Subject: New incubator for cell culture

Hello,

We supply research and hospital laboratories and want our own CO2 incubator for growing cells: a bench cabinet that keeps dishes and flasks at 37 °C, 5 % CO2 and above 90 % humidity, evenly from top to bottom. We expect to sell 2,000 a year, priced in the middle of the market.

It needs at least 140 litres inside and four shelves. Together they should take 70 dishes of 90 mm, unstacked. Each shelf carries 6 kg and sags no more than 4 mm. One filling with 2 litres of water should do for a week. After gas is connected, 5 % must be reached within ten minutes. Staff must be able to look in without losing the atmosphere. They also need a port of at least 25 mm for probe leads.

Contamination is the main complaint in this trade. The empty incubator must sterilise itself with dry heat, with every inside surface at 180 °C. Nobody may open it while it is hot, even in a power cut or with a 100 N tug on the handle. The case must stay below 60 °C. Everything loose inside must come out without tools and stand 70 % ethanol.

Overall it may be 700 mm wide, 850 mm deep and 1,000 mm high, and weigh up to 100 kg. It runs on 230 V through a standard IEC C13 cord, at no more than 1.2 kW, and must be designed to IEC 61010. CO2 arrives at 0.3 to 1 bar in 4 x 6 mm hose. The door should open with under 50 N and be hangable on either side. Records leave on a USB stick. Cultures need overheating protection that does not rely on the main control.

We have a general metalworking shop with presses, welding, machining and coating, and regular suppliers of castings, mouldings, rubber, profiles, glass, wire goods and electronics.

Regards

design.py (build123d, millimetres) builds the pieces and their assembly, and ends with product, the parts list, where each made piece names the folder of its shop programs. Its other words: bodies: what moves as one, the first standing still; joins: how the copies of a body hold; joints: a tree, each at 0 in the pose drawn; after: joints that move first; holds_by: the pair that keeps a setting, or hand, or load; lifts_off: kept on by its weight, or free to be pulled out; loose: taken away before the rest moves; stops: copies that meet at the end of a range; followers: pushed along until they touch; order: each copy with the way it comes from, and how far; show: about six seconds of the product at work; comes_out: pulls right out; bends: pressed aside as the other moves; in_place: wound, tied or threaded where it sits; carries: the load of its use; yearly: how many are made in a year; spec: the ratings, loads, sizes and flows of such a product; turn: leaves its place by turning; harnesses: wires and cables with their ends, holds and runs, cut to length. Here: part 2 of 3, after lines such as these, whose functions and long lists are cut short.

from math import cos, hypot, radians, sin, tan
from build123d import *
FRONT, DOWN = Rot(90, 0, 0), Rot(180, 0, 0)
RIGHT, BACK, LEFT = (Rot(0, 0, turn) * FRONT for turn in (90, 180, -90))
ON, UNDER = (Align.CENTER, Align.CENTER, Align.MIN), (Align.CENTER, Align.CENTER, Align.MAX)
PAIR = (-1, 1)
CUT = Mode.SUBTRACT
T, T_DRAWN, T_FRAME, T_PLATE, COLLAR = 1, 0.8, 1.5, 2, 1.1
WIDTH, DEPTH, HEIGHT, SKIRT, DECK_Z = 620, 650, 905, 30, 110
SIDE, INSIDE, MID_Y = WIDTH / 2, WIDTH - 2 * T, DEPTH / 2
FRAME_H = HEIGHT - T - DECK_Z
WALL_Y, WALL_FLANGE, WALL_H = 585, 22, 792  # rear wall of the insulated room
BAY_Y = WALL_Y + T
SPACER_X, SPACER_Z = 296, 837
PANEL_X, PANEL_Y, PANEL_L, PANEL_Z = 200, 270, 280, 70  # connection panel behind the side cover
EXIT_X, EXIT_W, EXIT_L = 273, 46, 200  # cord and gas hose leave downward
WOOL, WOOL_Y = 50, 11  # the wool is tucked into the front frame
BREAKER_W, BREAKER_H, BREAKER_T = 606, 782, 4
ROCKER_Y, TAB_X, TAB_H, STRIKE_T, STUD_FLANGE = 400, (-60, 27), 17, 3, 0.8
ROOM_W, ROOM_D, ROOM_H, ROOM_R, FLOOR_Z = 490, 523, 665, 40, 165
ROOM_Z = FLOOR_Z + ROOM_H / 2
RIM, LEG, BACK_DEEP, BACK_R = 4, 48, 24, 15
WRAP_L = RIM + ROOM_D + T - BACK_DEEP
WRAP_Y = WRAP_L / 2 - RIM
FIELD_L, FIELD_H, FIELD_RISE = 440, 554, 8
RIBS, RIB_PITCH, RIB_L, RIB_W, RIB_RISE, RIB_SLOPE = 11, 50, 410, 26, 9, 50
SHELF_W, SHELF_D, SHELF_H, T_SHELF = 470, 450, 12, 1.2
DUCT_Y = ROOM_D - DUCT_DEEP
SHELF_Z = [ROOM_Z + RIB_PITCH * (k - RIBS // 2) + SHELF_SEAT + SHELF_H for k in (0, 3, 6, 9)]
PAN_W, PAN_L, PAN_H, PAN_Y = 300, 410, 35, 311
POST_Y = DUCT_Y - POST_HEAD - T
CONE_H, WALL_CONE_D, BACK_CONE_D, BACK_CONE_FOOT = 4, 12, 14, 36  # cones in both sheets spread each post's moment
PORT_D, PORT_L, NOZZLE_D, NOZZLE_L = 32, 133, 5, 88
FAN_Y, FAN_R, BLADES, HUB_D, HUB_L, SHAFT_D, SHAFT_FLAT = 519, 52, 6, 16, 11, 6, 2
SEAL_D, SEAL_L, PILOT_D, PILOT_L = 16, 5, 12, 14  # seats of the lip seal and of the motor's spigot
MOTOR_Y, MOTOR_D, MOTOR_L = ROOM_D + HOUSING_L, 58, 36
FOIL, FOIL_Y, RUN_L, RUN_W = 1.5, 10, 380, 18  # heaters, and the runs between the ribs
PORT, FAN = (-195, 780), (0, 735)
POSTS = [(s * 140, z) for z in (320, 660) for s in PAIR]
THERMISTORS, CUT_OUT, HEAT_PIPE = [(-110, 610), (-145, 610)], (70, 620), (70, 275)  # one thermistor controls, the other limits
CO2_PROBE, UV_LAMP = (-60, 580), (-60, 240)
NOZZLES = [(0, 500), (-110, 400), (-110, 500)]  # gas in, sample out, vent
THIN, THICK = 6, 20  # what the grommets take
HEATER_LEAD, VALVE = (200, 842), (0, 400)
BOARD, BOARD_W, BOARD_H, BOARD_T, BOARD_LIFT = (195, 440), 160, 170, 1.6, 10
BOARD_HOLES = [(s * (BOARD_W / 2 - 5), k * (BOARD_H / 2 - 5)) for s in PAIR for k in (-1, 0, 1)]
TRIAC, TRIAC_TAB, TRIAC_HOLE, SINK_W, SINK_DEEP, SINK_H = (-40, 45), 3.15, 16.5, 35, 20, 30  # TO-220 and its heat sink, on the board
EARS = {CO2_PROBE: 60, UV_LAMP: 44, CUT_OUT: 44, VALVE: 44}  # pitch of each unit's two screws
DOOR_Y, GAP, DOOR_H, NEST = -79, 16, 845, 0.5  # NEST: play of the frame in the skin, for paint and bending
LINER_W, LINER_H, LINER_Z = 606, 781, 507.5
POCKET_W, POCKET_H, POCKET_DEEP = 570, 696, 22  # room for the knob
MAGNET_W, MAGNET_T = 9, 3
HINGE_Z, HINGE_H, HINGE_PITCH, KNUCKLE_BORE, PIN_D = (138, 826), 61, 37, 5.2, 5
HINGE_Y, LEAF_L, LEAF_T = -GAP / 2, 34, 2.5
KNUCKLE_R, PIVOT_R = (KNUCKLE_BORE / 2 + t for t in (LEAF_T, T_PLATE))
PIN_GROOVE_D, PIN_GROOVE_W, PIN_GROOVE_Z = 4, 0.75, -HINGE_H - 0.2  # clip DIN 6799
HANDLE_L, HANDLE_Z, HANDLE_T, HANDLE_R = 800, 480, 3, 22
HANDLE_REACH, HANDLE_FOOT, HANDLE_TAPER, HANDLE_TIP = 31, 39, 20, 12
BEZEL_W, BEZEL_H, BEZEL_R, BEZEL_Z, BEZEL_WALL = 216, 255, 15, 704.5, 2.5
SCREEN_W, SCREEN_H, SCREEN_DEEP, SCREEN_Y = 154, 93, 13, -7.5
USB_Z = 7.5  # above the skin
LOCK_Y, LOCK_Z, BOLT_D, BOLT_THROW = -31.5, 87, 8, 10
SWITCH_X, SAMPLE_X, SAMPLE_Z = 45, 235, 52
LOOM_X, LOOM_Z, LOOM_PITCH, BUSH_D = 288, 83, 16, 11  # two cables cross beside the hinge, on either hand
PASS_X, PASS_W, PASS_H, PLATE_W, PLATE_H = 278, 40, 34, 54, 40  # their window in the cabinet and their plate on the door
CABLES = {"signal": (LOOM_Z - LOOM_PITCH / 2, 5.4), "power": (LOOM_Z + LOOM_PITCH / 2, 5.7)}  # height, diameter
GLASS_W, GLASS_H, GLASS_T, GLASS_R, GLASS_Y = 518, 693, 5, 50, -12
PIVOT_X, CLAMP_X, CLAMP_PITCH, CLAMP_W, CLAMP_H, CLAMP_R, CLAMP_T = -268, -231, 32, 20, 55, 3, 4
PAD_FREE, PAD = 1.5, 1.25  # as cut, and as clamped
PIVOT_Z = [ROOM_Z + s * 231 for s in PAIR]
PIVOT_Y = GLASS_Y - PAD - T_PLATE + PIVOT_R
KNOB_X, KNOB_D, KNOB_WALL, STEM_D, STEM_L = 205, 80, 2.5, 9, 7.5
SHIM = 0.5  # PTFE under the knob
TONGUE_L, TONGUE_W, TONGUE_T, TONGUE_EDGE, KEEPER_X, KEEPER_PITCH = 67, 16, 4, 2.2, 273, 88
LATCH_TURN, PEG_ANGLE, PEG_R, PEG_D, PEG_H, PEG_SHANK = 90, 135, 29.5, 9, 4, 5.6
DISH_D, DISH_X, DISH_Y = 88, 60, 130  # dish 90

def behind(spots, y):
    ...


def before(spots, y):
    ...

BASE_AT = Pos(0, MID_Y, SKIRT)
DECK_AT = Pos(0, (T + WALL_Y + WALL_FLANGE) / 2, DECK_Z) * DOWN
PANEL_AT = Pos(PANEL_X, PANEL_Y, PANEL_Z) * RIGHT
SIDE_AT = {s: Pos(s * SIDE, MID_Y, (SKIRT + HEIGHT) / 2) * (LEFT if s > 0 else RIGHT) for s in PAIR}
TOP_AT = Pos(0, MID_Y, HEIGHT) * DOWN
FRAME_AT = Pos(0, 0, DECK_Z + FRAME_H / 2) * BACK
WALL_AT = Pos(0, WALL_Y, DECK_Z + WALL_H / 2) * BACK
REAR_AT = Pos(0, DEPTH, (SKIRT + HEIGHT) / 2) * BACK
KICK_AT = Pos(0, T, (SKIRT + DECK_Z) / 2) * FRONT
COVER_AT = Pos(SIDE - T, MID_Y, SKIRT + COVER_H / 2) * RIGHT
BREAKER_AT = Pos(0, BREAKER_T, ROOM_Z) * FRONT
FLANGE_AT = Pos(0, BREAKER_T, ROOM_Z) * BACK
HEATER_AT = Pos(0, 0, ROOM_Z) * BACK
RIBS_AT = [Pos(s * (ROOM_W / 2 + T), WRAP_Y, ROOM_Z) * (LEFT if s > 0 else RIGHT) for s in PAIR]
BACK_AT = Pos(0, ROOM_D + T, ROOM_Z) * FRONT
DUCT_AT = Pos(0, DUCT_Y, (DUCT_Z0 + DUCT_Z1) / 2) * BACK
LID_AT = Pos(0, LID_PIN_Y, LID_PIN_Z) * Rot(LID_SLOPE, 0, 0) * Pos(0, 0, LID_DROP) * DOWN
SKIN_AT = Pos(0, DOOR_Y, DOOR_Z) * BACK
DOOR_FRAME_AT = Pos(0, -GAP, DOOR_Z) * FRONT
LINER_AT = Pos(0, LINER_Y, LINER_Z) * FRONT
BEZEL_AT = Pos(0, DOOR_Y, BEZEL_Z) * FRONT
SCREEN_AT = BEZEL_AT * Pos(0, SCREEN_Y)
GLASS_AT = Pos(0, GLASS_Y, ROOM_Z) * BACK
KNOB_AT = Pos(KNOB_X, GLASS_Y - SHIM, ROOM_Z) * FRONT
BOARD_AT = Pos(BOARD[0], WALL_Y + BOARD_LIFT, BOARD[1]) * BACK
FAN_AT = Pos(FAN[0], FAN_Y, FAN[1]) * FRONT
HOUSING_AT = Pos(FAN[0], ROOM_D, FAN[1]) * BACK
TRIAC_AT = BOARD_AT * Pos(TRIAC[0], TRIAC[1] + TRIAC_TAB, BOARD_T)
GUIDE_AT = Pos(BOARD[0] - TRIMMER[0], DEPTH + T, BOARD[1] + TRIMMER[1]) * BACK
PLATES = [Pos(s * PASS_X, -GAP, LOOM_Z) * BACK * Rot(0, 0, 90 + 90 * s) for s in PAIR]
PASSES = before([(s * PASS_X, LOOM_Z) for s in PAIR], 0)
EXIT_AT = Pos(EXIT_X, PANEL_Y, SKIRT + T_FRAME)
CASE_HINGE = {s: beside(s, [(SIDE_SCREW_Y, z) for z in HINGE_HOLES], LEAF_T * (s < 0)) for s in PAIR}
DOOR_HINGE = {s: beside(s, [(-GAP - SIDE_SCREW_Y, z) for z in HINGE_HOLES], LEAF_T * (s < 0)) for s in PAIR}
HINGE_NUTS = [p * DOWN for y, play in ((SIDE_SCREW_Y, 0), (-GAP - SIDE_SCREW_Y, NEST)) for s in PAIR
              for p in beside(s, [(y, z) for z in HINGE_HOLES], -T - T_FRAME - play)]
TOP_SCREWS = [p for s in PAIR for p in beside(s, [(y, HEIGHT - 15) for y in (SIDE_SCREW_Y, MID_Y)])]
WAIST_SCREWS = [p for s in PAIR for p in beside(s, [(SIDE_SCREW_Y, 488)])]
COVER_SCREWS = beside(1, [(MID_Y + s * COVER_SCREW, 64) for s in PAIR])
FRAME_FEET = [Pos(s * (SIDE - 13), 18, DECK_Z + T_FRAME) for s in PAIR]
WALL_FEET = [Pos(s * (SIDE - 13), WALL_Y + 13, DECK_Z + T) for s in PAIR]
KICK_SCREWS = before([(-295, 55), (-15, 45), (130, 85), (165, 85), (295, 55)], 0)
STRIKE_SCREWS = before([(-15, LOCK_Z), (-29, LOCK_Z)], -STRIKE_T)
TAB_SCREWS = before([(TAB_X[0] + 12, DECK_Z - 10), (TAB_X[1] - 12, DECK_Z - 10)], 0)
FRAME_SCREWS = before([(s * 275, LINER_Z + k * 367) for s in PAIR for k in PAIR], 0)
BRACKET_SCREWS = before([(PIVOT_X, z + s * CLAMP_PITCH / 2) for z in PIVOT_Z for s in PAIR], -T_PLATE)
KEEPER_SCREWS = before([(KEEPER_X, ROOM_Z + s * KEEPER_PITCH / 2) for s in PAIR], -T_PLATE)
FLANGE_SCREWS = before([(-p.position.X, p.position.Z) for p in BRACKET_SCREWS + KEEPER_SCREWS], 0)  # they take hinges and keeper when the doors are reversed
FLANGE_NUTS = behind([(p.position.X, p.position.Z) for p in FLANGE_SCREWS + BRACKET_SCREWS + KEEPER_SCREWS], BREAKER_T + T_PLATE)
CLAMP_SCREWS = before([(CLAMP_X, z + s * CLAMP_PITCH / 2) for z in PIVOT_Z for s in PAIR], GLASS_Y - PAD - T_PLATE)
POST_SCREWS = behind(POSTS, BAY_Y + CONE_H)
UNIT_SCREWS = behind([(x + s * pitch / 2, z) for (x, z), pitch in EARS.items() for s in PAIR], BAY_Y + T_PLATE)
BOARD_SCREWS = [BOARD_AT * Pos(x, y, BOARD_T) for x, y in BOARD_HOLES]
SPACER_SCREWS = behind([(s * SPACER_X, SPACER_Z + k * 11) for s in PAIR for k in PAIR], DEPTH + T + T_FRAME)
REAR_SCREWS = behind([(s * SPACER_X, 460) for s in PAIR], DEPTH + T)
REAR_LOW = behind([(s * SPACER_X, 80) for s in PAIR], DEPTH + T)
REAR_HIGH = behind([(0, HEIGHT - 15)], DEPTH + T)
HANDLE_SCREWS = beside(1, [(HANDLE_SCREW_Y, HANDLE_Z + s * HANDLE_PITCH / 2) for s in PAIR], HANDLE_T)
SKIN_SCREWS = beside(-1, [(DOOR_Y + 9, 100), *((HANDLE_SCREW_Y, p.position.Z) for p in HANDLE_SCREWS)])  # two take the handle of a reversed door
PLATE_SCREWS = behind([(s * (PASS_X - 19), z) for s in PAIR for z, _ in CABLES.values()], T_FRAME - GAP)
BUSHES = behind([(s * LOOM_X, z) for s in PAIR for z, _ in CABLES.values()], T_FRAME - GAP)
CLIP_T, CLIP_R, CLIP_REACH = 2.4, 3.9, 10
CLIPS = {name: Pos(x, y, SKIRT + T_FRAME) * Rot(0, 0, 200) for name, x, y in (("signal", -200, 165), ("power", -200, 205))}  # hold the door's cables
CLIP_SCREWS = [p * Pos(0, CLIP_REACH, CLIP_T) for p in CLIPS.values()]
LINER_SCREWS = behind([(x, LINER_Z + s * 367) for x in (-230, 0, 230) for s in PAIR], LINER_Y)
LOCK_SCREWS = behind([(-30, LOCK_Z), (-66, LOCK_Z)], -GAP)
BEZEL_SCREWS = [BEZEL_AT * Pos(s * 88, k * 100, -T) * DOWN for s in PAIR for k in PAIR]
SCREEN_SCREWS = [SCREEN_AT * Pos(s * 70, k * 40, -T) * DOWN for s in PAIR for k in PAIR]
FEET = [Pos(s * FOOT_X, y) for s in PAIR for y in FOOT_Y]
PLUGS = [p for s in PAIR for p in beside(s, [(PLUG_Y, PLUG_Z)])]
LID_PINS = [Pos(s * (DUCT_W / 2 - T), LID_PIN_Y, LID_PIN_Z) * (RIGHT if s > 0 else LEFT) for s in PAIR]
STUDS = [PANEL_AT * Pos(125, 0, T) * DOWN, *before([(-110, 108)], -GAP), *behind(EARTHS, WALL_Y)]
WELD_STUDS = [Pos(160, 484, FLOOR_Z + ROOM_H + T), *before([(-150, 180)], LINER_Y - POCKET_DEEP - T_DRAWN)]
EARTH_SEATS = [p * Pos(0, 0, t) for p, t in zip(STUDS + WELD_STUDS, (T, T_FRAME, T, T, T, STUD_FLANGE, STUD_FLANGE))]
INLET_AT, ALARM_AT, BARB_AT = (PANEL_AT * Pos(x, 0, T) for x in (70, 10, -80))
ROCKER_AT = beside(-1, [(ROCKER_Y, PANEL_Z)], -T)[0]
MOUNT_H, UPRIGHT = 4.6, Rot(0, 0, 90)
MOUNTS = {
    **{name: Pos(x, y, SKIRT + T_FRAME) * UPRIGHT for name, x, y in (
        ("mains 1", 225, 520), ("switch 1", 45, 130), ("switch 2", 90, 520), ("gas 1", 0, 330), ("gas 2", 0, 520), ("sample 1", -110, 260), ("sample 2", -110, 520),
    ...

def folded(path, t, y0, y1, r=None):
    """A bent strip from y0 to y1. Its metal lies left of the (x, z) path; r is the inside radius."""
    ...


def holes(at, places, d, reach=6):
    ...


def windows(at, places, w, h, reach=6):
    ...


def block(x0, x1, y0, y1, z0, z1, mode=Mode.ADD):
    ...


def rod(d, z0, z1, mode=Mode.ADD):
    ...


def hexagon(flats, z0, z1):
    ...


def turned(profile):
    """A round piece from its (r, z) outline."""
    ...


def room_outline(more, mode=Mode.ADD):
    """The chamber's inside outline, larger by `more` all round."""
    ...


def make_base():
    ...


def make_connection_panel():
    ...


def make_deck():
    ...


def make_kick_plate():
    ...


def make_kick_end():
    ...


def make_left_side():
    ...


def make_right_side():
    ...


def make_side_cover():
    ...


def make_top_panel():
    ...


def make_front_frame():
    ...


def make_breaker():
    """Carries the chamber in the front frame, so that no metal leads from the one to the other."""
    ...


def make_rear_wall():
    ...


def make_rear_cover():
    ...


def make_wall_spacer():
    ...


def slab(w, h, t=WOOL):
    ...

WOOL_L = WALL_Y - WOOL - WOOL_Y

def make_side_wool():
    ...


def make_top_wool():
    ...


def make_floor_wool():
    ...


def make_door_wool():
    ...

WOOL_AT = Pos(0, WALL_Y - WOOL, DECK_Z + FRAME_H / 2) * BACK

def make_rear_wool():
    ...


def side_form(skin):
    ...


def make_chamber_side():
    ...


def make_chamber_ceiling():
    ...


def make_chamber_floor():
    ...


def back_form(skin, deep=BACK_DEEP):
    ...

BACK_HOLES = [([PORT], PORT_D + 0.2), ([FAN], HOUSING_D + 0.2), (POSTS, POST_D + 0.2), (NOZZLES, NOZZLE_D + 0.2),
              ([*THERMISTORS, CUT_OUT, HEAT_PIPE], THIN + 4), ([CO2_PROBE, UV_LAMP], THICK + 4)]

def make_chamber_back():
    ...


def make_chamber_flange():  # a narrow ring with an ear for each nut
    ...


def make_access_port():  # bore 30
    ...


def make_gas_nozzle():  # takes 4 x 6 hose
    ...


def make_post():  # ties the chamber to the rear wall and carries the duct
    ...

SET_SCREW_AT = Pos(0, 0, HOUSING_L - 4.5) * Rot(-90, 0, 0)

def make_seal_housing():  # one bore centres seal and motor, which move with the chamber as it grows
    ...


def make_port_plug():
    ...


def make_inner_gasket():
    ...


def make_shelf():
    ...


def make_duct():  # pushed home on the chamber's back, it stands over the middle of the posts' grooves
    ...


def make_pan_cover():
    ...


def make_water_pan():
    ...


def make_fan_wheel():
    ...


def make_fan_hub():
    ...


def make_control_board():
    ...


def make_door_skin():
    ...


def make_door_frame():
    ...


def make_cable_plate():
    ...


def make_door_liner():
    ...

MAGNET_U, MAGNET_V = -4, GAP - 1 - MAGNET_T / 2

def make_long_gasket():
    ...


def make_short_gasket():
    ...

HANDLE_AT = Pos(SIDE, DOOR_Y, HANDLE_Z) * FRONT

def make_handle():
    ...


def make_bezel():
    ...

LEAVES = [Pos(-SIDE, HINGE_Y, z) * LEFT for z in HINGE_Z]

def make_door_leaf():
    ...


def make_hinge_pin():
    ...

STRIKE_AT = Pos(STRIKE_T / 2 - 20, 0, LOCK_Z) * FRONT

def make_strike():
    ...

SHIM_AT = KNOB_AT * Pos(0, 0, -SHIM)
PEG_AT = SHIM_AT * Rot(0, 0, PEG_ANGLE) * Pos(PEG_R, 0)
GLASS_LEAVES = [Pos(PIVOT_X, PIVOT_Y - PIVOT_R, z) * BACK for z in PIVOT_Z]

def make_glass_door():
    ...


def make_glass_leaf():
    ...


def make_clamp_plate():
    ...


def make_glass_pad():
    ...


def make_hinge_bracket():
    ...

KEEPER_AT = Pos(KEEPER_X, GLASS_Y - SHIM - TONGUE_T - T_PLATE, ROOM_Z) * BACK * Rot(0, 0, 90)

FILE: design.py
def make_keeper():
    leg, high, end = KEEPER_PITCH / 2 - 8.5, TONGUE_T + SHIM - GLASS_Y, KEEPER_PITCH / 2 + 6
    with BuildPart() as keeper:
        add(folded([(-end, high), (-leg, high), (-leg, 0), (leg, 0), (leg, high), (end, high)], T_PLATE, -7, 7))
        holes(KEEPER_AT, KEEPER_SCREWS, 4.5)
    return keeper.part


KNOB_H = 20


def knob_form(wall):
    """The knob's disc and grip bar as a solid, smaller by `wall`."""
    with BuildPart() as form:
        with BuildSketch():
            Circle(KNOB_D / 2 - wall)
        extrude(amount=8 - wall, taper=3)
        fillet(form.edges().group_by(Axis.Z)[-1], 3.5 - wall)
        with BuildSketch():
            SlotOverall(KNOB_D - 8 - 2 * wall, 21 - 2 * wall)
        extrude(amount=KNOB_H - wall, taper=3)
        fillet(form.edges().group_by(Axis.Z)[-1], 3.5 - wall)
    return form.part


def make_latch_knob():
    half = TONGUE_W / 2
    with BuildPart() as knob:
        add(knob_form(0))
        with BuildSketch(Plane.YZ.offset(KNOB_D / 2 - 5)):  # the ramps draw the glass onto its gasket
            Polygon((-half, 0), (half, 0), (half, TONGUE_EDGE), (2.5, TONGUE_T), (-2.5, TONGUE_T), (-half, TONGUE_EDGE), align=None)
        extrude(amount=TONGUE_L - KNOB_D / 2 + 5)
        Cylinder(TONGUE_L, 2 * KNOB_H + 2, mode=Mode.INTERSECT)
        add(knob_form(KNOB_WALL), mode=CUT)
        for turn, side in ((PEG_ANGLE, 1), (PEG_ANGLE - LATCH_TURN, -1)):  # two ribs stop on the peg
            with BuildSketch(Rot(0, 0, turn) * Pos(PEG_R + 1, side * (PEG_D / 2 + 0.8), 0.5)):
                Rectangle(14, 1.6)
            extrude(amount=6, taper=-0.5)
        with Locations((0, 0, -STEM_L)):
            Cone(STEM_D / 2 - 0.1, STEM_D / 2 + 0.15, STEM_L + KNOB_H - 1, align=ON)
            Cone(1.85, 1.6, STEM_L + KNOB_H - KNOB_WALL, align=ON, mode=CUT)
    return knob.part


def make_knob_shim():
    with BuildPart() as shim:
        rod(KNOB_D, 0, SHIM)
        holes(SHIM_AT, [KNOB_AT, PEG_AT], STEM_D + 0.5)
    return shim.part


def make_stop_peg():
    with BuildPart() as peg:
        rod(PEG_D, 0, PEG_H)
        rod(PEG_SHANK, -GLASS_T, 0)
    return peg.part


# ---------------------------------------------------------------- bought parts, to their outside sizes

def screw(d, length, head, high):
    return turned([(0, high), (0.3 * head, high), (head / 2, 0.45 * high), (head / 2, 0), (d / 2, 0), (d / 2, -length), (0, -length)])


def ring(d, bore, z0, z1, flats=False):
    with BuildPart() as piece:
        hexagon(d, z0, z1) if flats else rod(d, z0, z1)
        rod(bore, z0, z1, CUT)
    return piece.part


def weld_nut(d, flats, high, pilot):
    with BuildPart() as nut:
        hexagon(flats, 0, high)
        rod(pilot - 0.1, -0.7, 0)
        rod(d, -1, high, CUT)
    return nut.part


def grommet(d, sheet):
    r, squeeze = d / 2, 0.35
    return turned([(r - squeeze, -3), (r + 1.5, -3), (r + 2.7, 0), (r + 2, 0), (r + 2, sheet), (r + 4, sheet), (r + 4, sheet + 2), (r - squeeze, sheet + 2)])


def window_grommet(w, h, sheet, shut=False):
    """Lines a window of w x h in a sheet whose face is z = 0, or blanks it."""
    with BuildPart() as piece:
        Box(w + 6, h + 6, 1.5, align=ON)
        Box(w, h, sheet, align=UNDER)
        with BuildSketch(Plane.XY.offset(-sheet)):
            Rectangle(w + 1.4, h + 1.4)
        extrude(amount=-3, taper=20)
        block(2 - w / 2, w / 2 - 2, 2 - h / 2, h / 2 - 2, -10, 2 * (not shut), CUT)
    return piece.part


def cable_bush(bore):
    r = BUSH_D / 2
    return turned([(bore / 2, -7), (r - 0.5, -7), (r + 0.4, -T_FRAME), (r, -T_FRAME), (r, 0), (r + 1.5, 0), (r + 1.5, 2.5), (bore / 2, 2.5)])


def make_cable_clip():
    with BuildPart() as clip:
        with BuildSketch(Plane.YZ):
            Rectangle(CLIP_REACH + 5, CLIP_T, align=Align.MIN)
            with Locations((0, CLIP_R)):
                Circle(CLIP_R)
                Circle(CLIP_R - CLIP_T / 2, mode=CUT)
        extrude(amount=5, both=True)
        with Locations((0, CLIP_REACH, CLIP_T)):
            Hole(4.3 / 2)
    return clip.part


def make_edge_trim():
    with BuildPart() as trim:
        block(-270, 270, -6, 2, -T - 1.5, T + 1.5)
        block(-270, 270, -6, 0, -T, T, CUT)
    return trim.part


def make_foot():
    with BuildPart() as foot:
        rod(30, 0, 13)
        fillet(foot.edges().group_by(Axis.Z)[-1], 8)
        fillet(foot.edges().group_by(Axis.Z)[0], 2)
        hexagon(14, 13, 19)
        rod(10, 19, 58)
    return foot.part


def unit(spot, w, h, high, stem=0, tip=0):
    """A unit on the rear wall: ears, a case, and a stem that reaches forward to y = tip."""
    with BuildPart() as piece:
        with BuildSketch():
            SlotCenterToCenter(EARS[spot], 12)
            with GridLocations(EARS[spot], 0, 2, 1):
                Circle(2.1, mode=CUT)
        extrude(amount=T_PLATE)
        Box(w, h, high, align=ON) if h else rod(w, 0, high)
        if stem:
            rod(stem, tip - BAY_Y, 0)
    return piece.part


def make_uv_lamp():  # its window faces down and forward, under the duct's edge onto the water
    tip = DUCT_Y + 4
    with BuildPart() as lamp:
        add(unit(UV_LAMP, 30, 0, 25, THICK, tip))
        with Locations(Pos(0, 0, tip - BAY_Y) * Rot(120, 0, 0)):
            Box(2 * THICK, 3 * THICK, THICK, align=ON, mode=CUT)
    return lamp.part


def make_fan_motor():
    with BuildPart() as motor:
        rod(MOTOR_D, 0, MOTOR_L)
        rod(PILOT_D - 0.03, -PILOT_L, 0)
        rod(SHAFT_D + 0.1, -PILOT_L, MOTOR_L - 6, CUT)
    return motor.part


def make_motor_shaft():
    with BuildPart() as shaft:
        rod(SHAFT_D - 0.02, FAN_Y - MOTOR_Y - MOTOR_L + 6, HUB_L - 2)
        block(SHAFT_FLAT, SHAFT_D, -SHAFT_D, SHAFT_D, 0, HUB_L, CUT)
        rod(4, HUB_L - 2, HUB_L + 9)
    return shaft.part


TRIAC_SCREW_AT = Pos(0, -1.3, TRIAC_HOLE) * FRONT


def make_triac():  # TO-220, the back of its tab on y = 0; its legs are drawn straight
    with BuildPart() as triac:
        block(-5, 5, -4.4, 0, 3.5, 12.7)
        block(-5, 5, -1.3, 0, 12.7, TRIAC_HOLE + 2.8)
        with GridLocations(2.54, 0, 3, 1):
            block(-0.6, 0.6, -TRIAC_TAB - 0.25, 0.25 - TRIAC_TAB, 0, 3.5)
        holes(Pos(), [TRIAC_SCREW_AT], 3.6)
    return triac.part


def make_heat_sink():
    with BuildPart() as sink:
        block(-SINK_W / 2, SINK_W / 2, 0, 4, 0, SINK_H)
        with GridLocations((SINK_W - 2) / 5, 0, 6, 1):
            block(-1, 1, 0, SINK_DEEP, 0, SINK_H)
        holes(Pos(), [TRIAC_SCREW_AT], 3)
    return sink.part


VALVE_SEAT, VALVE_LIFT, ORIFICE = 40, 2, 0.6  # the orifice meters the gas


def make_gas_valve():  # without its coil and spring
    with BuildPart() as valve:
        add(unit(VALVE, 28, 30, 50))
        with Locations(Pos(0, 15, 42) * Rot(-90, 0, 0)):
            rod(5, 0, 14)
            rod(3, -15, 14, CUT)
        with Locations(Pos(0, -15, 22) * FRONT):
            rod(10, -8, 0, CUT)
            rod(3, -15, 0, CUT)
        rod(4, 20, VALVE_SEAT - 1, CUT)
        rod(ORIFICE, 20, VALVE_SEAT, CUT)
        rod(10, VALVE_SEAT, VALVE_SEAT + 6 + VALVE_LIFT, CUT)
    return valve.part


def make_gas_filter():
    return turned([(1.5, -7), (5, -7), (5, 0), (7, 0), (7, 6), (20, 10), (20, 20), (5, 25), (2.5, 25), (2.5, 40), (1.5, 40)])


def make_vent_filter():  # lets the chamber breathe as it heats and cools
    return turned([(1.5, -8), (2.5, -8), (2.5, 0), (4, 0), (20, 3), (20, 9), (2.5, 12), (2.5, 24), (1.5, 24)])


def make_bulkhead_barb():  # for 4 x 6 hose; its barbs are drawn plain
    with BuildPart() as barb:
        hexagon(12, 0, 3)
        rod(8, -10, 0)
        rod(5, -22, 12)
        rod(3, -22, 12, CUT)
    return barb.part


def make_heat_pipe():
    with BuildPart() as pipe:
        with BuildLine(Plane.YZ):
            FilletPolyline((0, 116), (0, -22), (-30, -22), radius=18)
        with BuildSketch(Plane.XY.offset(116)):
            Circle(THIN / 2)
        sweep()
    return pipe.part


def make_jacket_heater():
    """Wire on foil, stuck down all over: a band round the chamber, runs on the lands between the ribs, and a flap on the back."""
    with BuildPart() as runs:
        with BuildSketch(Plane.XY.offset(-FOIL)):
            with GridLocations(0, RIB_PITCH, 1, RIBS - 1):
                Rectangle(RUN_L, RUN_W)
            for k in range(-(RIBS // 2), RIBS // 2 + 1):  # the wire crosses each rib once, at either end in turn
                with Locations(((RUN_L - RUN_W) / 2 * (-1) ** k, k * RIB_PITCH)):
                    Rectangle(RUN_W, RIB_PITCH + RUN_W)
        extrude(amount=FIELD_RISE + RIB_RISE + FOIL)
        add(side_form(0) - side_form(-FOIL), mode=Mode.INTERSECT)
    with BuildPart() as flap:
        with BuildSketch(Plane.XY.offset(-FOIL)):
            RectangleRounded(ROOM_W - 60, ROOM_H - 65, 25)
            with Locations((80, ROOM_H / 2)):
                Rectangle(60, 80)
        extrude(amount=BACK_DEEP + FOIL)
        add(back_form(T + FOIL) - back_form(T), mode=Mode.INTERSECT)
        for spots, d in BACK_HOLES:
            holes(BACK_AT, behind(spots, ROOM_D), BACK_CONE_FOOT + 4 if spots == POSTS else d + 14)
    with BuildPart() as heater:
        with BuildSketch(Plane.XY.offset(FOIL_Y)):
            room_outline(T + FOIL)
            room_outline(T, CUT)
        extrude(amount=WRAP_L - RIM - FOIL_Y)
        windows(HEATER_AT, RIBS_AT, FIELD_L + 6, FIELD_H + 10)
        windows(HEATER_AT, WELD_STUDS[:1], 30, 40)
        block(-HEATER_LEAD[0] - 10, 10 - HEATER_LEAD[0], ROOM_H / 2 + T + FOIL / 2, HEATER_LEAD[1] - ROOM_Z, 444, 464)
        add([HEATER_AT.inverse() * at * part for at, part in ((RIBS_AT[0], runs.part), (RIBS_AT[1], runs.part), (BACK_AT, flap.part))])
    return heater.part


POCKET_AT = LINER_AT * Pos(0, 0, POCKET_DEEP + T_DRAWN)
SENSOR_LEAD = 185  # the sensor lies in the heated field, under the wool and clear of the cold rim
DOOR_SENSOR_AT = POCKET_AT * Pos(-20, 15 + SENSOR_LEAD - POCKET_H / 2)


def make_door_heater():  # notched for the earth stud, and slit for the sensor and its lead
    w, h = POCKET_W - 60, POCKET_H - 30
    with BuildPart() as heater:
        Box(w, h, FOIL, align=ON)
        block(-75, -45, -h / 2, 12 - h / 2, 0, 12)
        windows(POCKET_AT, WELD_STUDS[1:], 30, 24)
        windows(POCKET_AT, [DOOR_SENSOR_AT], 14, 36)
        windows(POCKET_AT, [DOOR_SENSOR_AT * Pos(0, -SENSOR_LEAD / 2)], 8, SENSOR_LEAD)
    return heater.part


def make_door_sensor():  # with its flat lead
    with BuildPart() as sensor:
        Box(8, 30, FOIL, align=ON)
        block(-2, 2, -SENSOR_LEAD, 0, 0, T)
    return sensor.part


def make_tie_mount():
    with BuildPart() as mount:
        Box(19, 19, 1.5, align=ON)
        Box(9, 8, MOUNT_H, align=ON)
        block(-2.2, 2.2, -5, 5, 1.5, 3.3, CUT)
    return mount.part


def make_touchscreen():
    with BuildPart() as screen:
        Box(165, 104, SCREEN_DEEP, align=ON)
        block(-12, 12, -6, 6, -10, 0)
        block(1 - BEZEL_W / 2, 0, -7.5, 7.5, 0, USB_Z + 4)
        block(1 - BEZEL_W / 2, 10 - BEZEL_W / 2, -6.25, 6.25, USB_Z - 2.55, USB_Z + 2.55, CUT)
        holes(SCREEN_AT, SCREEN_SCREWS, 3, 7)
    return screen.part


LOCK_AT = Pos(-14, LOCK_Y, LOCK_Z) * RIGHT


def make_lock():
    with BuildPart() as lock:
        Box(2 * (-GAP - T_FRAME - LOCK_Y), 26, 64, align=UNDER)
        rod(BOLT_D + 0.2, -40, 0, CUT)
        holes(LOCK_AT, LOCK_SCREWS, 4, 9.5)
    return lock.part


def make_lock_bolt():  # nothing on it can be reached from outside the lock's case but its tip
    return turned([(0, -40), (BOLT_D / 2, -40), (BOLT_D / 2, 9), (BOLT_D / 2 - 1, 10), (0, 10)])


def snap_in(w, h, deep, rim, sheet=T):
    with BuildPart() as piece:
        Box(w + 2 * rim, h + 2 * rim, 2, align=ON)
        Box(w, h, deep, align=UNDER)
        with BuildSketch(Plane.XZ):
            Polygon((-w / 2 - 0.5, -sheet), (-w / 2, -6), (w / 2, -6), (w / 2 + 0.5, -sheet), align=None)
        extrude(amount=3, both=True)
    return piece.part


def make_mains_inlet():
    with BuildPart() as inlet:
        add(snap_in(27.3, 31.3, 22, 1.5))
        block(-12.2, 12.2, -4, 12.5, -15, 2, CUT)
        with Locations((-7, 2), (7, 2), (0, 6)):
            block(-1, 1, -2, 2, -15, -2)
    return inlet.part


def make_thermistor():
    return turned([(0, -26), (THIN / 2, -24), (THIN / 2, 64), (6, 64), (6, 76), (0, 76)])


def make_dish():
    return turned([(0, 0), (DISH_D / 2, 0), (DISH_D / 2, 14), (DISH_D / 2 - 1, 14), (DISH_D / 2 - 1, 1), (0, 1)])


if __name__ == "__main__":
    m3, m4, m5 = screw(3, 6, 5.6, 2.4), {n: screw(4, n, 8, 3.1) for n in (6, 8, 10, 12, 14)}, {n: screw(5, n, 9.5, 2.75) for n in (8, 10)}
    wool_y = WOOL_Y + WOOL_L / 2
    side, post, nozzle, shelf = make_chamber_side(), make_post(), make_gas_nozzle(), make_shelf()
    side_wool, spacer, foot, barb, leaf = make_side_wool(), make_wall_spacer(), make_foot(), make_bulkhead_barb(), make_door_leaf()
    long_gasket, short_gasket, pin, mount = make_long_gasket(), make_short_gasket(), make_hinge_pin(), make_tie_mount()
    glass_leaf, pad, plate, bracket = make_glass_leaf(), make_glass_pad(), make_clamp_plate(), make_hinge_bracket()
    long_edges, short_edges = ([Pos(0, -GAP, LINER_Z) * BACK * Rot(0, 0, a + turn) * Pos(0, reach / 2) for a in (0, 180)] for turn, reach in ((90, LINER_W), (0, LINER_H)))
    in_gasket = Pos(0, MAGNET_U, MAGNET_V - MAGNET_T / 2)
    pins = [Pos(-SIDE - KNUCKLE_R, HINGE_Y, z) for z in HINGE_Z] + [Pos(PIVOT_X, PIVOT_Y, z) for z in PIVOT_Z]
    barbs = [BARB_AT, *before([(SAMPLE_X, SAMPLE_Z)], 0)]
    switch_at, vent = before([(SWITCH_X, LOCK_Z)], 0)[0], behind(NOZZLES, ROOM_D - 8 + NOZZLE_L)[2]
    assembly = Compound(children=[
        BASE_AT * make_base(),  # Base
        PANEL_AT * make_connection_panel(),  # Connection panel
        DECK_AT * make_deck(),  # Deck
        KICK_AT * make_kick_plate(),  # Kick plate
        KICK_AT * make_kick_end(),  # Kick end
        SIDE_AT[-1] * make_left_side(),  # Left side
        SIDE_AT[1] * make_right_side(),  # Right side
        COVER_AT * make_side_cover(),  # Side cover
        TOP_AT * make_top_panel(),  # Top panel
        FRAME_AT * make_front_frame(),  # Front frame
        BREAKER_AT * make_breaker(),  # Breaker
        *[p * weld_nut(5, 10, 4, 7) for p in HINGE_NUTS],  # Hinge nut
        WALL_AT * make_rear_wall(),  # Rear wall
        Pos(0, WALL_Y + WALL_FLANGE, DECK_Z) * make_edge_trim(),  # Edge trim
        REAR_AT * make_rear_cover(),  # Rear cover
        GUIDE_AT * ring(10, 7.5, -40, 5),  # Trimmer guide
        *[GUIDE_AT * Pos(0, 0, z) * ring(16, 10, 0, 5, True) for z in (0, -T - 5)],  # Guide nut
        *[p * spacer for p in behind([(s * SPACER_X, SPACER_Z) for s in PAIR], DEPTH + T)],  # Wall spacer
        *[p * foot for p in FEET],  # Foot
        *[p * Pos(0, 0, SKIRT - 8.4) * ring(16, 10, 0, 8.4, True) for p in FEET],  # Lock nut
        *[p * Pos(0, 0, SKIRT + T_FRAME) * Rot(0, 0, 30) * weld_nut(10, 17, 8, 12.5) for p in FEET],  # Weld nut
        *[p * turned([(0, 1.2), (14, 1.2), (15, 0), (12, 0), (12, -T), (12.4, -T), (11.5, -7), (10.5, -7), (10.5, 0), (0, 0)]) for p in PLUGS],  # Blanking plug
        *[Pos(s * INSIDE / 2, wool_y, DECK_Z + (FRAME_H - WOOL) / 2) * (LEFT if s > 0 else RIGHT) * side_wool for s in PAIR],  # Side wool
        Pos(0, 0, HEIGHT - T) * Rot(0, 180, 0) * make_top_wool(),  # Top wool
        Pos(0, 0, DECK_Z) * make_floor_wool(),  # Floor wool
        WOOL_AT * make_rear_wool(),  # Rear wool
        *[p * side for p in RIBS_AT],  # Chamber side
        Pos(0, WRAP_Y, FLOOR_Z - T) * make_chamber_floor(),  # Chamber floor
        Pos(0, WRAP_Y, FLOOR_Z + ROOM_H + T) * DOWN * make_chamber_ceiling(),  # Chamber ceiling
        BACK_AT * make_chamber_back(),  # Chamber back
        FLANGE_AT * make_chamber_flange(),  # Chamber flange
        *[p * weld_nut(4, 9, 3.5, 6) for p in FLANGE_NUTS],  # Flange nut
        behind([PORT], ROOM_D - 1)[0] * make_access_port(),  # Access port
        *[p * make_port_plug() for p in behind([PORT], ROOM_D - 1 + PORT_L) + before([PORT], ROOM_D - 1)],  # Port plug
        *[p * post for p in behind(POSTS, POST_Y)],  # Post
        *[p * nozzle for p in behind(NOZZLES, ROOM_D - 8)],  # Gas nozzle
        HOUSING_AT * make_seal_housing(),  # Seal housing
        HOUSING_AT * ring(SEAL_D + 0.08, SHAFT_D, 0, SEAL_L),  # Shaft seal
        vent * ring(8, NOZZLE_D - 0.2, -8, 32),  # Vent sleeve
        vent * Pos(0, 0, 32) * make_vent_filter(),  # Vent filter
        HEATER_AT * make_jacket_heater(),  # Jacket heater
        BREAKER_AT * make_inner_gasket(),  # Inner gasket
        *[Pos(0, DUCT_Y - SHELF_D / 2, z) * DOWN * shelf for z in SHELF_Z],  # Shelf
        Pos(DISH_X, DISH_Y, SHELF_Z[1]) * make_dish(),  # Dish
        DUCT_AT * make_duct(),  # Duct
        *[p * turned([(0, -0.5), (3.5, -0.5), (3.5, 0), (2.54, 0), (2.54, T), (2.5, T), (2.5, 7.5), (2, 8), (0, 8)]) for p in LID_PINS],  # Cover pin
        LID_AT * make_pan_cover(),  # Pan cover
        Pos(0, PAN_Y, FLOOR_Z + PAN_H) * DOWN * make_water_pan(),  # Water pan
        FAN_AT * make_fan_wheel(),  # Fan wheel
        FAN_AT * make_fan_hub(),  # Fan hub
        FAN_AT * Pos(0, 0, HUB_L) * turned([(2, 0), (4, 0), (4, 5.2), (8, 5.2), (8, 9.2), (2, 9.2)]),  # Fan nut
        HOUSING_AT * SET_SCREW_AT * Pos(0, 0, PILOT_D / 2 + 5) * turned([(0, 0), (2, 0), (2, -4.5), (1.5, -5), (0, -5)]),  # Set screw
        FAN_AT * make_motor_shaft(),  # Motor shaft
        behind([FAN], MOTOR_Y)[0] * make_fan_motor(),  # Fan motor
        behind([CO2_PROBE], BAY_Y)[0] * unit(CO2_PROBE, 46, 60, 30, THICK, DUCT_Y + 6),  # CO2 probe
        behind([UV_LAMP], BAY_Y)[0] * make_uv_lamp(),  # UV lamp
        behind([CUT_OUT], BAY_Y)[0] * unit(CUT_OUT, 30, 36, 28, THIN, DUCT_Y + 4),  # Thermal cut-out
        *[p * make_thermistor() for p in behind(THERMISTORS, ROOM_D + T)],  # Thermistor
        behind([HEAT_PIPE], ROOM_D + T)[0] * make_heat_pipe(),  # Heat pipe
        behind([VALVE], BAY_Y)[0] * make_gas_valve(),  # Gas valve
        behind([VALVE], BAY_Y + VALVE_SEAT)[0] * Cylinder(3.5, 6, align=ON),  # Valve plunger
        behind([VALVE], BAY_Y)[0] * Pos(0, -15, 22) * FRONT * make_gas_filter(),  # Gas filter
        *[p * barb for p in barbs],  # Hose barb
        *[p * Pos(0, 0, -t - 4) * ring(13, 8, 0, 4, True) for p, t in zip(barbs, (T, T + T_FRAME))],  # Barb nut
        *[p * grommet(THIN, T) for p in behind([*THERMISTORS, CUT_OUT, HEAT_PIPE], ROOM_D) + behind([*THERMISTORS, HEAT_PIPE, HEATER_LEAD], WALL_Y)],  # Small grommet
        *[p * grommet(THICK, T) for p in behind([CO2_PROBE, UV_LAMP], ROOM_D) + behind([FAN], WALL_Y)],  # Large grommet
        PASSES[0] * window_grommet(PASS_W, PASS_H, T + T_FRAME),  # Cable grommet
        PASSES[1] * window_grommet(PASS_W, PASS_H, T + T_FRAME, True),  # Window blank
        EXIT_AT * window_grommet(EXIT_W, EXIT_L, T_FRAME),  # Cord grommet
        *[p * make_cable_plate() for p in PLATES],  # Cable plate
        *[p * cable_bush(5.4) for p in BUSHES[:2]],  # Cable bush
        *[p * cable_bush(0) for p in BUSHES[2:]],  # Hole plug
        *[p * make_cable_clip() for p in CLIPS.values()],  # Cable clip
        *[p * mount for p in MOUNTS.values()],  # Tie mount
        barbs[1] * turned([(2.4, 4), (4, 4), (4, 13), (3, 14), (0, 14), (0, 12), (2.4, 12)]),  # Sample cap
        BOARD_AT * make_control_board(),  # Control board
        TRIAC_AT * make_triac(),  # Triac
        TRIAC_AT * make_heat_sink(),  # Heat sink
        TRIAC_AT * TRIAC_SCREW_AT * m3,  # Triac screw
        *[BOARD_AT * Pos(x, y, -BOARD_LIFT) * ring(4.2, 3, 0, BOARD_LIFT) for x, y in BOARD_HOLES],  # Standoff
        INLET_AT * make_mains_inlet(),  # Mains inlet
        ROCKER_AT * snap_in(19, 12.7, 17, 1, T_FRAME),  # Mains switch
        ALARM_AT * snap_in(19, 12.7, 17, 1),  # Alarm terminal
        switch_at * turned([(0, -30), (8, -30), (8, -6), (8.4, -T), (8, -T), (8, 0), (10, 0), (10, 3), (3.1, 3), (3.1, -12), (0, -12)]),  # Door switch
        switch_at * turned([(0, -11), (3, -11), (3, GAP), (0, GAP)]),  # Switch plunger
        *[p * turned([(0, 0), (2, 0), (2, 10), (0, 10)]) for p in STUDS],  # Earth stud
        *[p * turned([(0, 0), (2.75, 0), (2.75, STUD_FLANGE), (2, STUD_FLANGE), (2, 10), (0, 10)]) for p in WELD_STUDS],  # Weld stud
        *[p * Pos(0, 0, 1) * ring(8, 4.3, 0, 0.5) for p in EARTH_SEATS],  # Earth washer
        *[p * Pos(0, 0, 1.5) * ring(7, 4, 0, 3.2, True) for p in EARTH_SEATS],  # Earth nut
        STRIKE_AT * make_strike(),  # Strike
        SKIN_AT * make_door_skin(),  # Door skin
        DOOR_FRAME_AT * make_door_frame(),  # Door frame
        LINER_AT * make_door_liner(),  # Door liner
        POCKET_AT * make_door_heater(),  # Door heater
        DOOR_SENSOR_AT * make_door_sensor(),  # Door sensor
        POCKET_AT * Pos(0, 0, FOIL) * make_door_wool(),  # Door wool
        *[p * long_gasket for p in long_edges],  # Long gasket
        *[p * short_gasket for p in short_edges],  # Short gasket
        *[p * in_gasket * slab(LINER_H + 2 * MAGNET_U + MAGNET_W, MAGNET_W, MAGNET_T) for p in long_edges],  # Long magnet
        *[p * in_gasket * slab(LINER_W + 2 * MAGNET_U - MAGNET_W, MAGNET_W, MAGNET_T) for p in short_edges],  # Short magnet
        HANDLE_AT * make_handle(),  # Handle
        BEZEL_AT * make_bezel(),  # Bezel
        SCREEN_AT * make_touchscreen(),  # Touchscreen
        LOCK_AT * make_lock(),  # Lock
        LOCK_AT * make_lock_bolt(),  # Lock bolt
        *[p * Rot(0, 0, a) * leaf for a in (0, 180) for p in LEAVES],  # Door leaf
        *[p * Pos(0, 0, HINGE_H / 2) * pin for p in pins],  # Hinge pin
        *[p * Pos(0, 0, -HINGE_H / 2 - 0.92) * ring(9, PIN_GROOVE_D, 0, 0.7) for p in pins],  # Pin clip
        *[p * Pos(0, 0, z) * ring(10, 5.3, 0, 1) for p, z in zip(pins, [-0.5] * 2 + [-CLAMP_H / 2 - 1] * 2)],  # Hinge washer
        GLASS_AT * make_glass_door(),  # Glass door
        *[p * glass_leaf for p in GLASS_LEAVES],  # Glass leaf
        *[Pos(CLAMP_X, y, z) * BACK * pad for y in (GLASS_Y - PAD_FREE, GLASS_Y + GLASS_T) for z in PIVOT_Z],  # Glass pad
        *[p * Pos(0, 0, -T_PLATE - PAD - GLASS_T) * ring(7, 3.5, 0, GLASS_T) for p in CLAMP_SCREWS],  # Glass bush
        *[Pos(CLAMP_X, GLASS_Y + GLASS_T + PAD, z) * BACK * plate for z in PIVOT_Z],  # Clamp plate
        *[Pos(PIVOT_X, 0, z) * FRONT * Rot(0, 0, 90) * bracket for z in PIVOT_Z],  # Hinge bracket
        KEEPER_AT * make_keeper(),  # Keeper
        KNOB_AT * make_latch_knob(),  # Latch knob
        SHIM_AT * make_knob_shim(),  # Knob shim
        PEG_AT * make_stop_peg(),  # Stop peg
        KNOB_AT * Pos(0, 0, -(SHIM + GLASS_T + STEM_L) / 2) * Torus(5.75, 1.25),  # Knob seal
        KNOB_AT * Pos(0, 0, -STEM_L - 1) * ring(16, 4.3, 0, 1),  # Knob washer
        KNOB_AT * Pos(0, 0, -STEM_L - 1) * DOWN * screw(4.2, 13, 8, 3.5),  # Knob screw
        *[p * m5[10] for p in CASE_HINGE[-1] + DOOR_HINGE[-1]],  # Hinge screw
        *[p * m5[8] for p in CASE_HINGE[1] + DOOR_HINGE[1]],  # Blanking screw
        *[p * m4[6] for p in TOP_SCREWS + WAIST_SCREWS],  # Side screw
        *[p * m4[6] for p in COVER_SCREWS],  # Cover screw
        *[p * m4[6] for p in FRAME_FEET + WALL_FEET + TAB_SCREWS],  # Deck screw

        *[p * m4[6] for p in KICK_SCREWS],  # Kick screw
        *[p * m4[8] for p in STRIKE_SCREWS],  # Strike screw
        *[p * m4[10] for p in FRAME_SCREWS],  # Frame screw
        *[p * DOWN * Pos(0, 0, BREAKER_T) * ring(9, 4.3, 0, 0.8) for p in FRAME_SCREWS],  # Frame washer
        *[p * DOWN * Pos(0, 0, BREAKER_T + 0.8) * ring(7, 4, 0, 3.2, True) for p in FRAME_SCREWS],  # Frame nut
        *[p * m4[10] for p in FLANGE_SCREWS],  # Flange screw
        *[p * m4[12] for p in BRACKET_SCREWS + KEEPER_SCREWS],  # Bracket screw
        *[p * m4[6] for p in PLATE_SCREWS],  # Plate screw
        *[p * m4[6] for p in CLIP_SCREWS],  # Clip screw
        *[p * m4[6] for p in POST_SCREWS],  # Post screw
        *[p * m4[6] for p in SPACER_SCREWS + REAR_SCREWS + REAR_LOW + REAR_HIGH],  # Rear screw
        *[p * m4[8] for p in HANDLE_SCREWS],  # Door screw
        *[p * m4[6] for p in SKIN_SCREWS],  # Skin screw
        *[p * m4[6] for p in LINER_SCREWS],  # Liner screw
        *[p * m4[8] for p in LOCK_SCREWS],  # Lock screw
        *[p * m4[14] for p in CLAMP_SCREWS],  # Clamp screw
        *[p * m3 for p in UNIT_SCREWS],  # Unit screw
        *[p * m3 for p in BOARD_SCREWS],  # Board screw
        *[p * m3 for p in SCREEN_SCREWS],  # Screen screw
        *[p * screw(2.9, 9.5, 5.5, 2.4) for p in BEZEL_SCREWS],  # Bezel screw
    ])


# ---------------------------------------------------------------- product

def made(material, finish, *names, **more):
    return {n: {"folder": n.lower().replace(" ", "_"), "material": material, "finish": finish, **more} for n in names}


def bought(what, *names, **more):
    return {n: {"bought": what, **more} for n in names}


def copies(name, *numbers):
    return [f"{name}-{n}" for n in numbers]


def every(name, count):
    return copies(name, *range(1, count + 1))


def put(way, travel, *names, **more):
    return {"put": [n if n[0] == "@" or n[-1].isdigit() else n + "-1" for n in names], "from": way, "travel": travel, **more}


def thread(male, d, pitch, start, end):
    return [{"male": male, "d": d, "pitch": pitch, "from": start, "to": end}]


X, Y, Z, NX, NY, NZ = (1, 0, 0), (0, 1, 0), (0, 0, 1), (-1, 0, 0), (0, -1, 0), (0, 0, -1)
STEEL, ZINC, INOX, WHITE = "steel DC01", "galvanised steel DX51D", "stainless steel 304", "#f0f0ee paint"
HINGE, PIVOT = (-SIDE - KNUCKLE_R, HINGE_Y, HINGE_Z[0]), (PIVOT_X, PIVOT_Y, PIVOT_Z[0])
OPEN = {"door": 120, "latch": 90, "glass door": 100}
LID_LIFT = 6.5
LATCHING_LOCK = "bistable solenoid bolt lock 24 V 3 W, stroke 10, with capacitor pulse driver and bolt switch, without hand release"  # it stays shot when the power fails
METERING_VALVE = f"solenoid valve 24 V 2 W, normally shut, 3 bar, orifice {ORIFICE}"
GASKETS = ["Long gasket-1", "Short gasket-1", "Long gasket-2", "Short gasket-2"]
CASE_NUTS, DOOR_NUTS = every("Hinge nut", 16)[:8], every("Hinge nut", 16)[8:]
TIES = {name: f"Tie mount-{n}" for n, name in enumerate(MOUNTS, 1)}
BASE_MOUNTS, WALL_MOUNTS, DOOR_MOUNTS, SKIN_MOUNTS = (list(TIES.values())[a:b] for a, b in ((0, 11), (11, -4), (-4, -2), (-2, None)))
BOARD_STEP, DOOR_STEP = "Board screw-1", "Pin clip-1"
PANEL_BACK = PANEL_X - 21  # where inlet and barb end


def ties(d, *names, **more):
    """Cable ties round a bundle of diameter d."""
    return {n: {"tie": TIES[n], "at": (MOUNTS[n] * Pos(0, 0, MOUNT_H + d / 2)).position, "along": Plane(MOUNTS[n]).x_dir, **more} for n in names}


def end(piece, by, at, out, **more):
    return {"on": piece if piece[-1].isdigit() else piece + "-1", "by": by, "at": at, "out": out, **more}


def earth(n, out, **more):
    """The ring terminal on the nth earth stud."""
    seat = Plane(EARTH_SEATS[n - 1])
    return end((every("Earth stud", 5) + every("Weld stud", 2))[n - 1], "ring M4", seat.origin, out, row=seat.z_dir, **more)


def bond(n, way):
    """Toothed washer and nut over that ring."""
    return put(way, 15, f"Earth washer-{n}"), put(way, 15, f"Earth nut-{n}")


def socket(ref, after=BOARD_STEP, **more):
    return {"board": "Control board-1", "ref": ref, "after": after, **more}


def wires(size, *rows):
    return [[net, a, b, f"{size} {colour}", amps] for net, a, b, colour, amps in rows]


def hose(name, kind, after, a, b, holds, run):
    return {"name": name, "after": after, "ends": {"a": a, "b": b}, "holds": holds, "runs": [["a", *run, "b"]],
            "cables": [{"kind": kind + " hose 6x4", "d": 6, "from": "a", "to": "b"}]}


def crossing(name, n):
    """What holds a door cable: a clip in the base and a bush in the door, with a free loop between them."""
    return {"clip": {"by": f"Cable clip-{n}", "at": (CLIPS[name] * Pos(0, 0, CLIP_R)).position, "along": Plane(CLIPS[name]).x_dir},
            "bush": {"by": f"Cable bush-{n}", "at": (-LOOM_X, -GAP, CABLES[name][0]), "along": Y, "after": DOOR_STEP}}


def stripped(name):
    """Where that cable's jacket ends, above its last tie."""
    return {"by": "strip", "at": (MOUNTS[name + " 2"] * Pos(30, 0, MOUNT_H + CABLES[name][1] / 2)).position, "along": Z}


def inline(by, at, out, mates, **more):
    return {"by": by, "at": at, "out": out, "mates": mates + ".plug", "body": "door", **more}


def act(name, joint, start, stop, grip, at, by, curve):
    return {"act": name, "joint": joint, "from": start, "to": stop, "grip": grip, "at": at, "hold": "Base-1", "by": by, "curve": curve, "source": "worked"}


GRIP, BAR = (SIDE - HANDLE_REACH + 4, DOOR_Y - HANDLE_R, HANDLE_Z), (KNOB_X + 25, GLASS_Y - KNOB_H + 5, ROOM_Z)
DOOR_RUB = [*every("Long magnet", 2), *every("Short magnet", 2), ["Door leaf-3", "Hinge washer-1"]]
LATCH_RUB = [["Latch knob-1", "Keeper-1"], ["Latch knob-1", "Knob shim-1"], ["Knob seal-1", "Glass door-1"], "back pressure of the inner gasket, 15 N at the tongue"]

POWER_PLUG, SIGNAL_PLUG = (-215, -62, CABLES["power"][0]), (-215, -58, CABLES["signal"][0])
POWER_CORES = [("DOOR_HEAT", "brown", 0.65), ("N", "blue", 0.65), ("PE", "green-yellow", 0)]
SIGNAL_CORES = [("+24V", "red", 0.3), ("GND", "black", 0.3), ("TX", "white", 0.01), ("RX", "yellow", 0.01), ("LOCK", "grey", 0.01), ("UNLOCK", "violet", 0.01),
                ("BOLT_OUT", "orange", 0.01), ("DOOR_TEMP", "pink", 0.01)]

HARNESSES = [
    {"name": "Mains", "after": BASE_MOUNTS[0],
     "ends": {"inlet": end("Mains inlet", "spade 4.8", (PANEL_BACK, 340, PANEL_Z), NX, row=Y, pitch=8), "switch": end("Mains switch", "spade 4.8", (-292, ROCKER_Y, PANEL_Z), X, row=Y, pitch=8),
              "base": earth(1, NZ), "wall": earth(4, NZ, after=BOARD_STEP), "board": socket("J1", keyed="white housing")},
     "holds": {"fork": {"at": (130, 400, 55), "along": Y}, "bay": {"at": (255, 594, 215), "along": Z}, **ties(4.5, "mains 1"), **ties(4, "rocker 1", "rocker 2"),
               **ties(4.5, "mains 2", after=BOARD_STEP), **ties(4, "mains 3", after=BOARD_STEP)},
     "runs": [["inlet", 85, "fork", 170, "mains 1", 255, (245, 628, 70), "mains 2", 37, "bay", 110, "mains 3", 105, (255, 630, 370), "board"], ["base", 80, "fork"], ["bay", 42, "wall"],
              {"via": ["fork", 130, (80, 440, 58), "rocker 1", 200, (0, 440, 55), (-110, 440, 55), "rocker 2", 145, "switch"], "cover": "sleeve"}],
     "wires": wires("0.75 mm2", ("L_FUSED", "inlet.1", "switch.2", "brown", 4.4), ("L", "switch.1", "board.1", "brown", 4.4),
                    ("N", "inlet.2", "board.2", "blue", 4.4), ("PE", "inlet.3", "base.1", "green-yellow", 0), ("PE", "base.1", "wall.1", "green-yellow", 0))},
    {"name": "Door switch and alarm", "after": BASE_MOUNTS[0],
     "ends": {"switch": end("Door switch", "spade 4.8", (SWITCH_X, 30, LOCK_Z), Y, row=X, pitch=8), "board": socket("J7"),
              "alarm": end("Alarm terminal", "solder", (PANEL_X - 16, 280, PANEL_Z), NX, row=Y, pitch=5), "relay": socket("J8")},
     "holds": {"fork": {"at": (70, 330, 40), "along": Y}, "bay": {"at": (105, 596, 320), "along": Z}, **ties(3, "switch 1"), **ties(4.5, "switch 2"),
               **ties(4.5, "switch 3", "switch 4", after=BOARD_STEP)},
     "runs": [["switch", 110, "switch 1", 210, "fork"], {"via": ["fork", 200, "switch 2", 250, (105, 628, 70), "switch 3"], "cover": "ties"},
              ["switch 3", 115, "switch 4", 32, "bay", 100, (120, 622, 380), "board"], ["alarm", 135, "fork"], ["bay", 50, "relay"]],
     "wires": wires("AWG22", ("+24V", "board.1", "switch.1", "red", 0.3), ("+24V_SHUT", "switch.2", "board.2", "orange", 0.3),
                    ("NC", "relay.1", "alarm.1", "white", 1), ("COM", "relay.2", "alarm.2", "black", 1), ("NO", "relay.3", "alarm.3", "yellow", 1))},
    {"name": "Jacket heater", "after": "Post screw-1",
     "ends": {"heater": end("Jacket heater", "lead", (HEATER_LEAD[0], 464, HEATER_LEAD[1] - 4), Y, row=X),
              "cut-out": end("Thermal cut-out", "spade 6.3", (CUT_OUT[0], 604, CUT_OUT[1] + 18), Z, row=X, pitch=12, after=BOARD_STEP, fitted_in_place=True),
              "board": socket("J2", keyed="red housing", fitted_in_place=True), "wall": earth(5, Z, fitted_in_place=True), "chamber": earth(6, X)},
     "holds": {"fork": {"at": (200, 598, 670), "along": Z}, "top": {"at": (200, 520, 842), "along": Y}, **ties(4, "heater 1", "heater 2")},
     "runs": [["board", 125, (245, 632, 510), "heater 1", 110, "fork", 95, "heater 2", 175, (200, 610, 830), (200, 585, 842), "top", 60, "heater"],
              ["cut-out", 150, "fork"], ["wall", 60, "fork"], ["chamber", 55, "top"]],
     "wires": wires("0.75 mm2 PTFE", ("JACKET", "board.1", "cut-out.1", "brown", 3.6), ("JACKET_SAFE", "cut-out.2", "heater.1", "brown", 3.6),
                    ("N", "heater.2", "board.2", "blue", 3.6), ("PE", "wall.1", "chamber.1", "green-yellow", 0))},
    {"name": "Sensors", "after": BOARD_STEP,
     "ends": {"board": socket("J4"), "fan": end("Fan motor", "lead", (FAN[0], MOTOR_Y + MOTOR_L / 2, FAN[1] - MOTOR_D / 2), NZ, row=X),
              "probe": end("CO2 probe", "lead", (CO2_PROBE[0], 604, CO2_PROBE[1] + 30), Z, row=X),
              **{name: end(f"Thermistor-{n}", "lead", (x, 600, z), Y, row=X) for n, name, (x, z) in zip((1, 2), ("thermistor", "limit"), THERMISTORS)}},
     "holds": {"fork": {"at": (10, 598, 630), "along": Z}, "pair": {"at": (-115, 600, 670), "along": Z}, **ties(4.5, "sensor 1"), **ties(3, "sensor 2")},
     "runs": [["board", 145, (90, 620, 505), "sensor 1", 80, "fork", 85, "fan"], ["fork", 85, "probe"], {"via": ["fork", 235, (-110, 600, 735), "sensor 2"], "cover": "ties"},
              ["sensor 2", 33, "pair", 70, "thermistor"], ["pair", 80, "limit"]],
     "wires": wires("AWG24", ("FAN", "board.1", "fan.1", "black", 0.13), ("+24V_SHUT", "board.2", "fan.2", "orange", 0.13), ("TEMP", "board.3", "thermistor.1", "white", 0.01),
                    ("GND", "board.4", "thermistor.2", "grey", 0.01), ("CO2", "board.5", "probe.1", "yellow", 0.01), ("+24V", "board.6", "probe.2", "red", 0.05),
                    ("GND", "board.7", "probe.3", "black", 0.05), ("LIMIT", "board.8", "limit.1", "violet", 0.01), ("GND", "board.9", "limit.2", "grey", 0.01))},
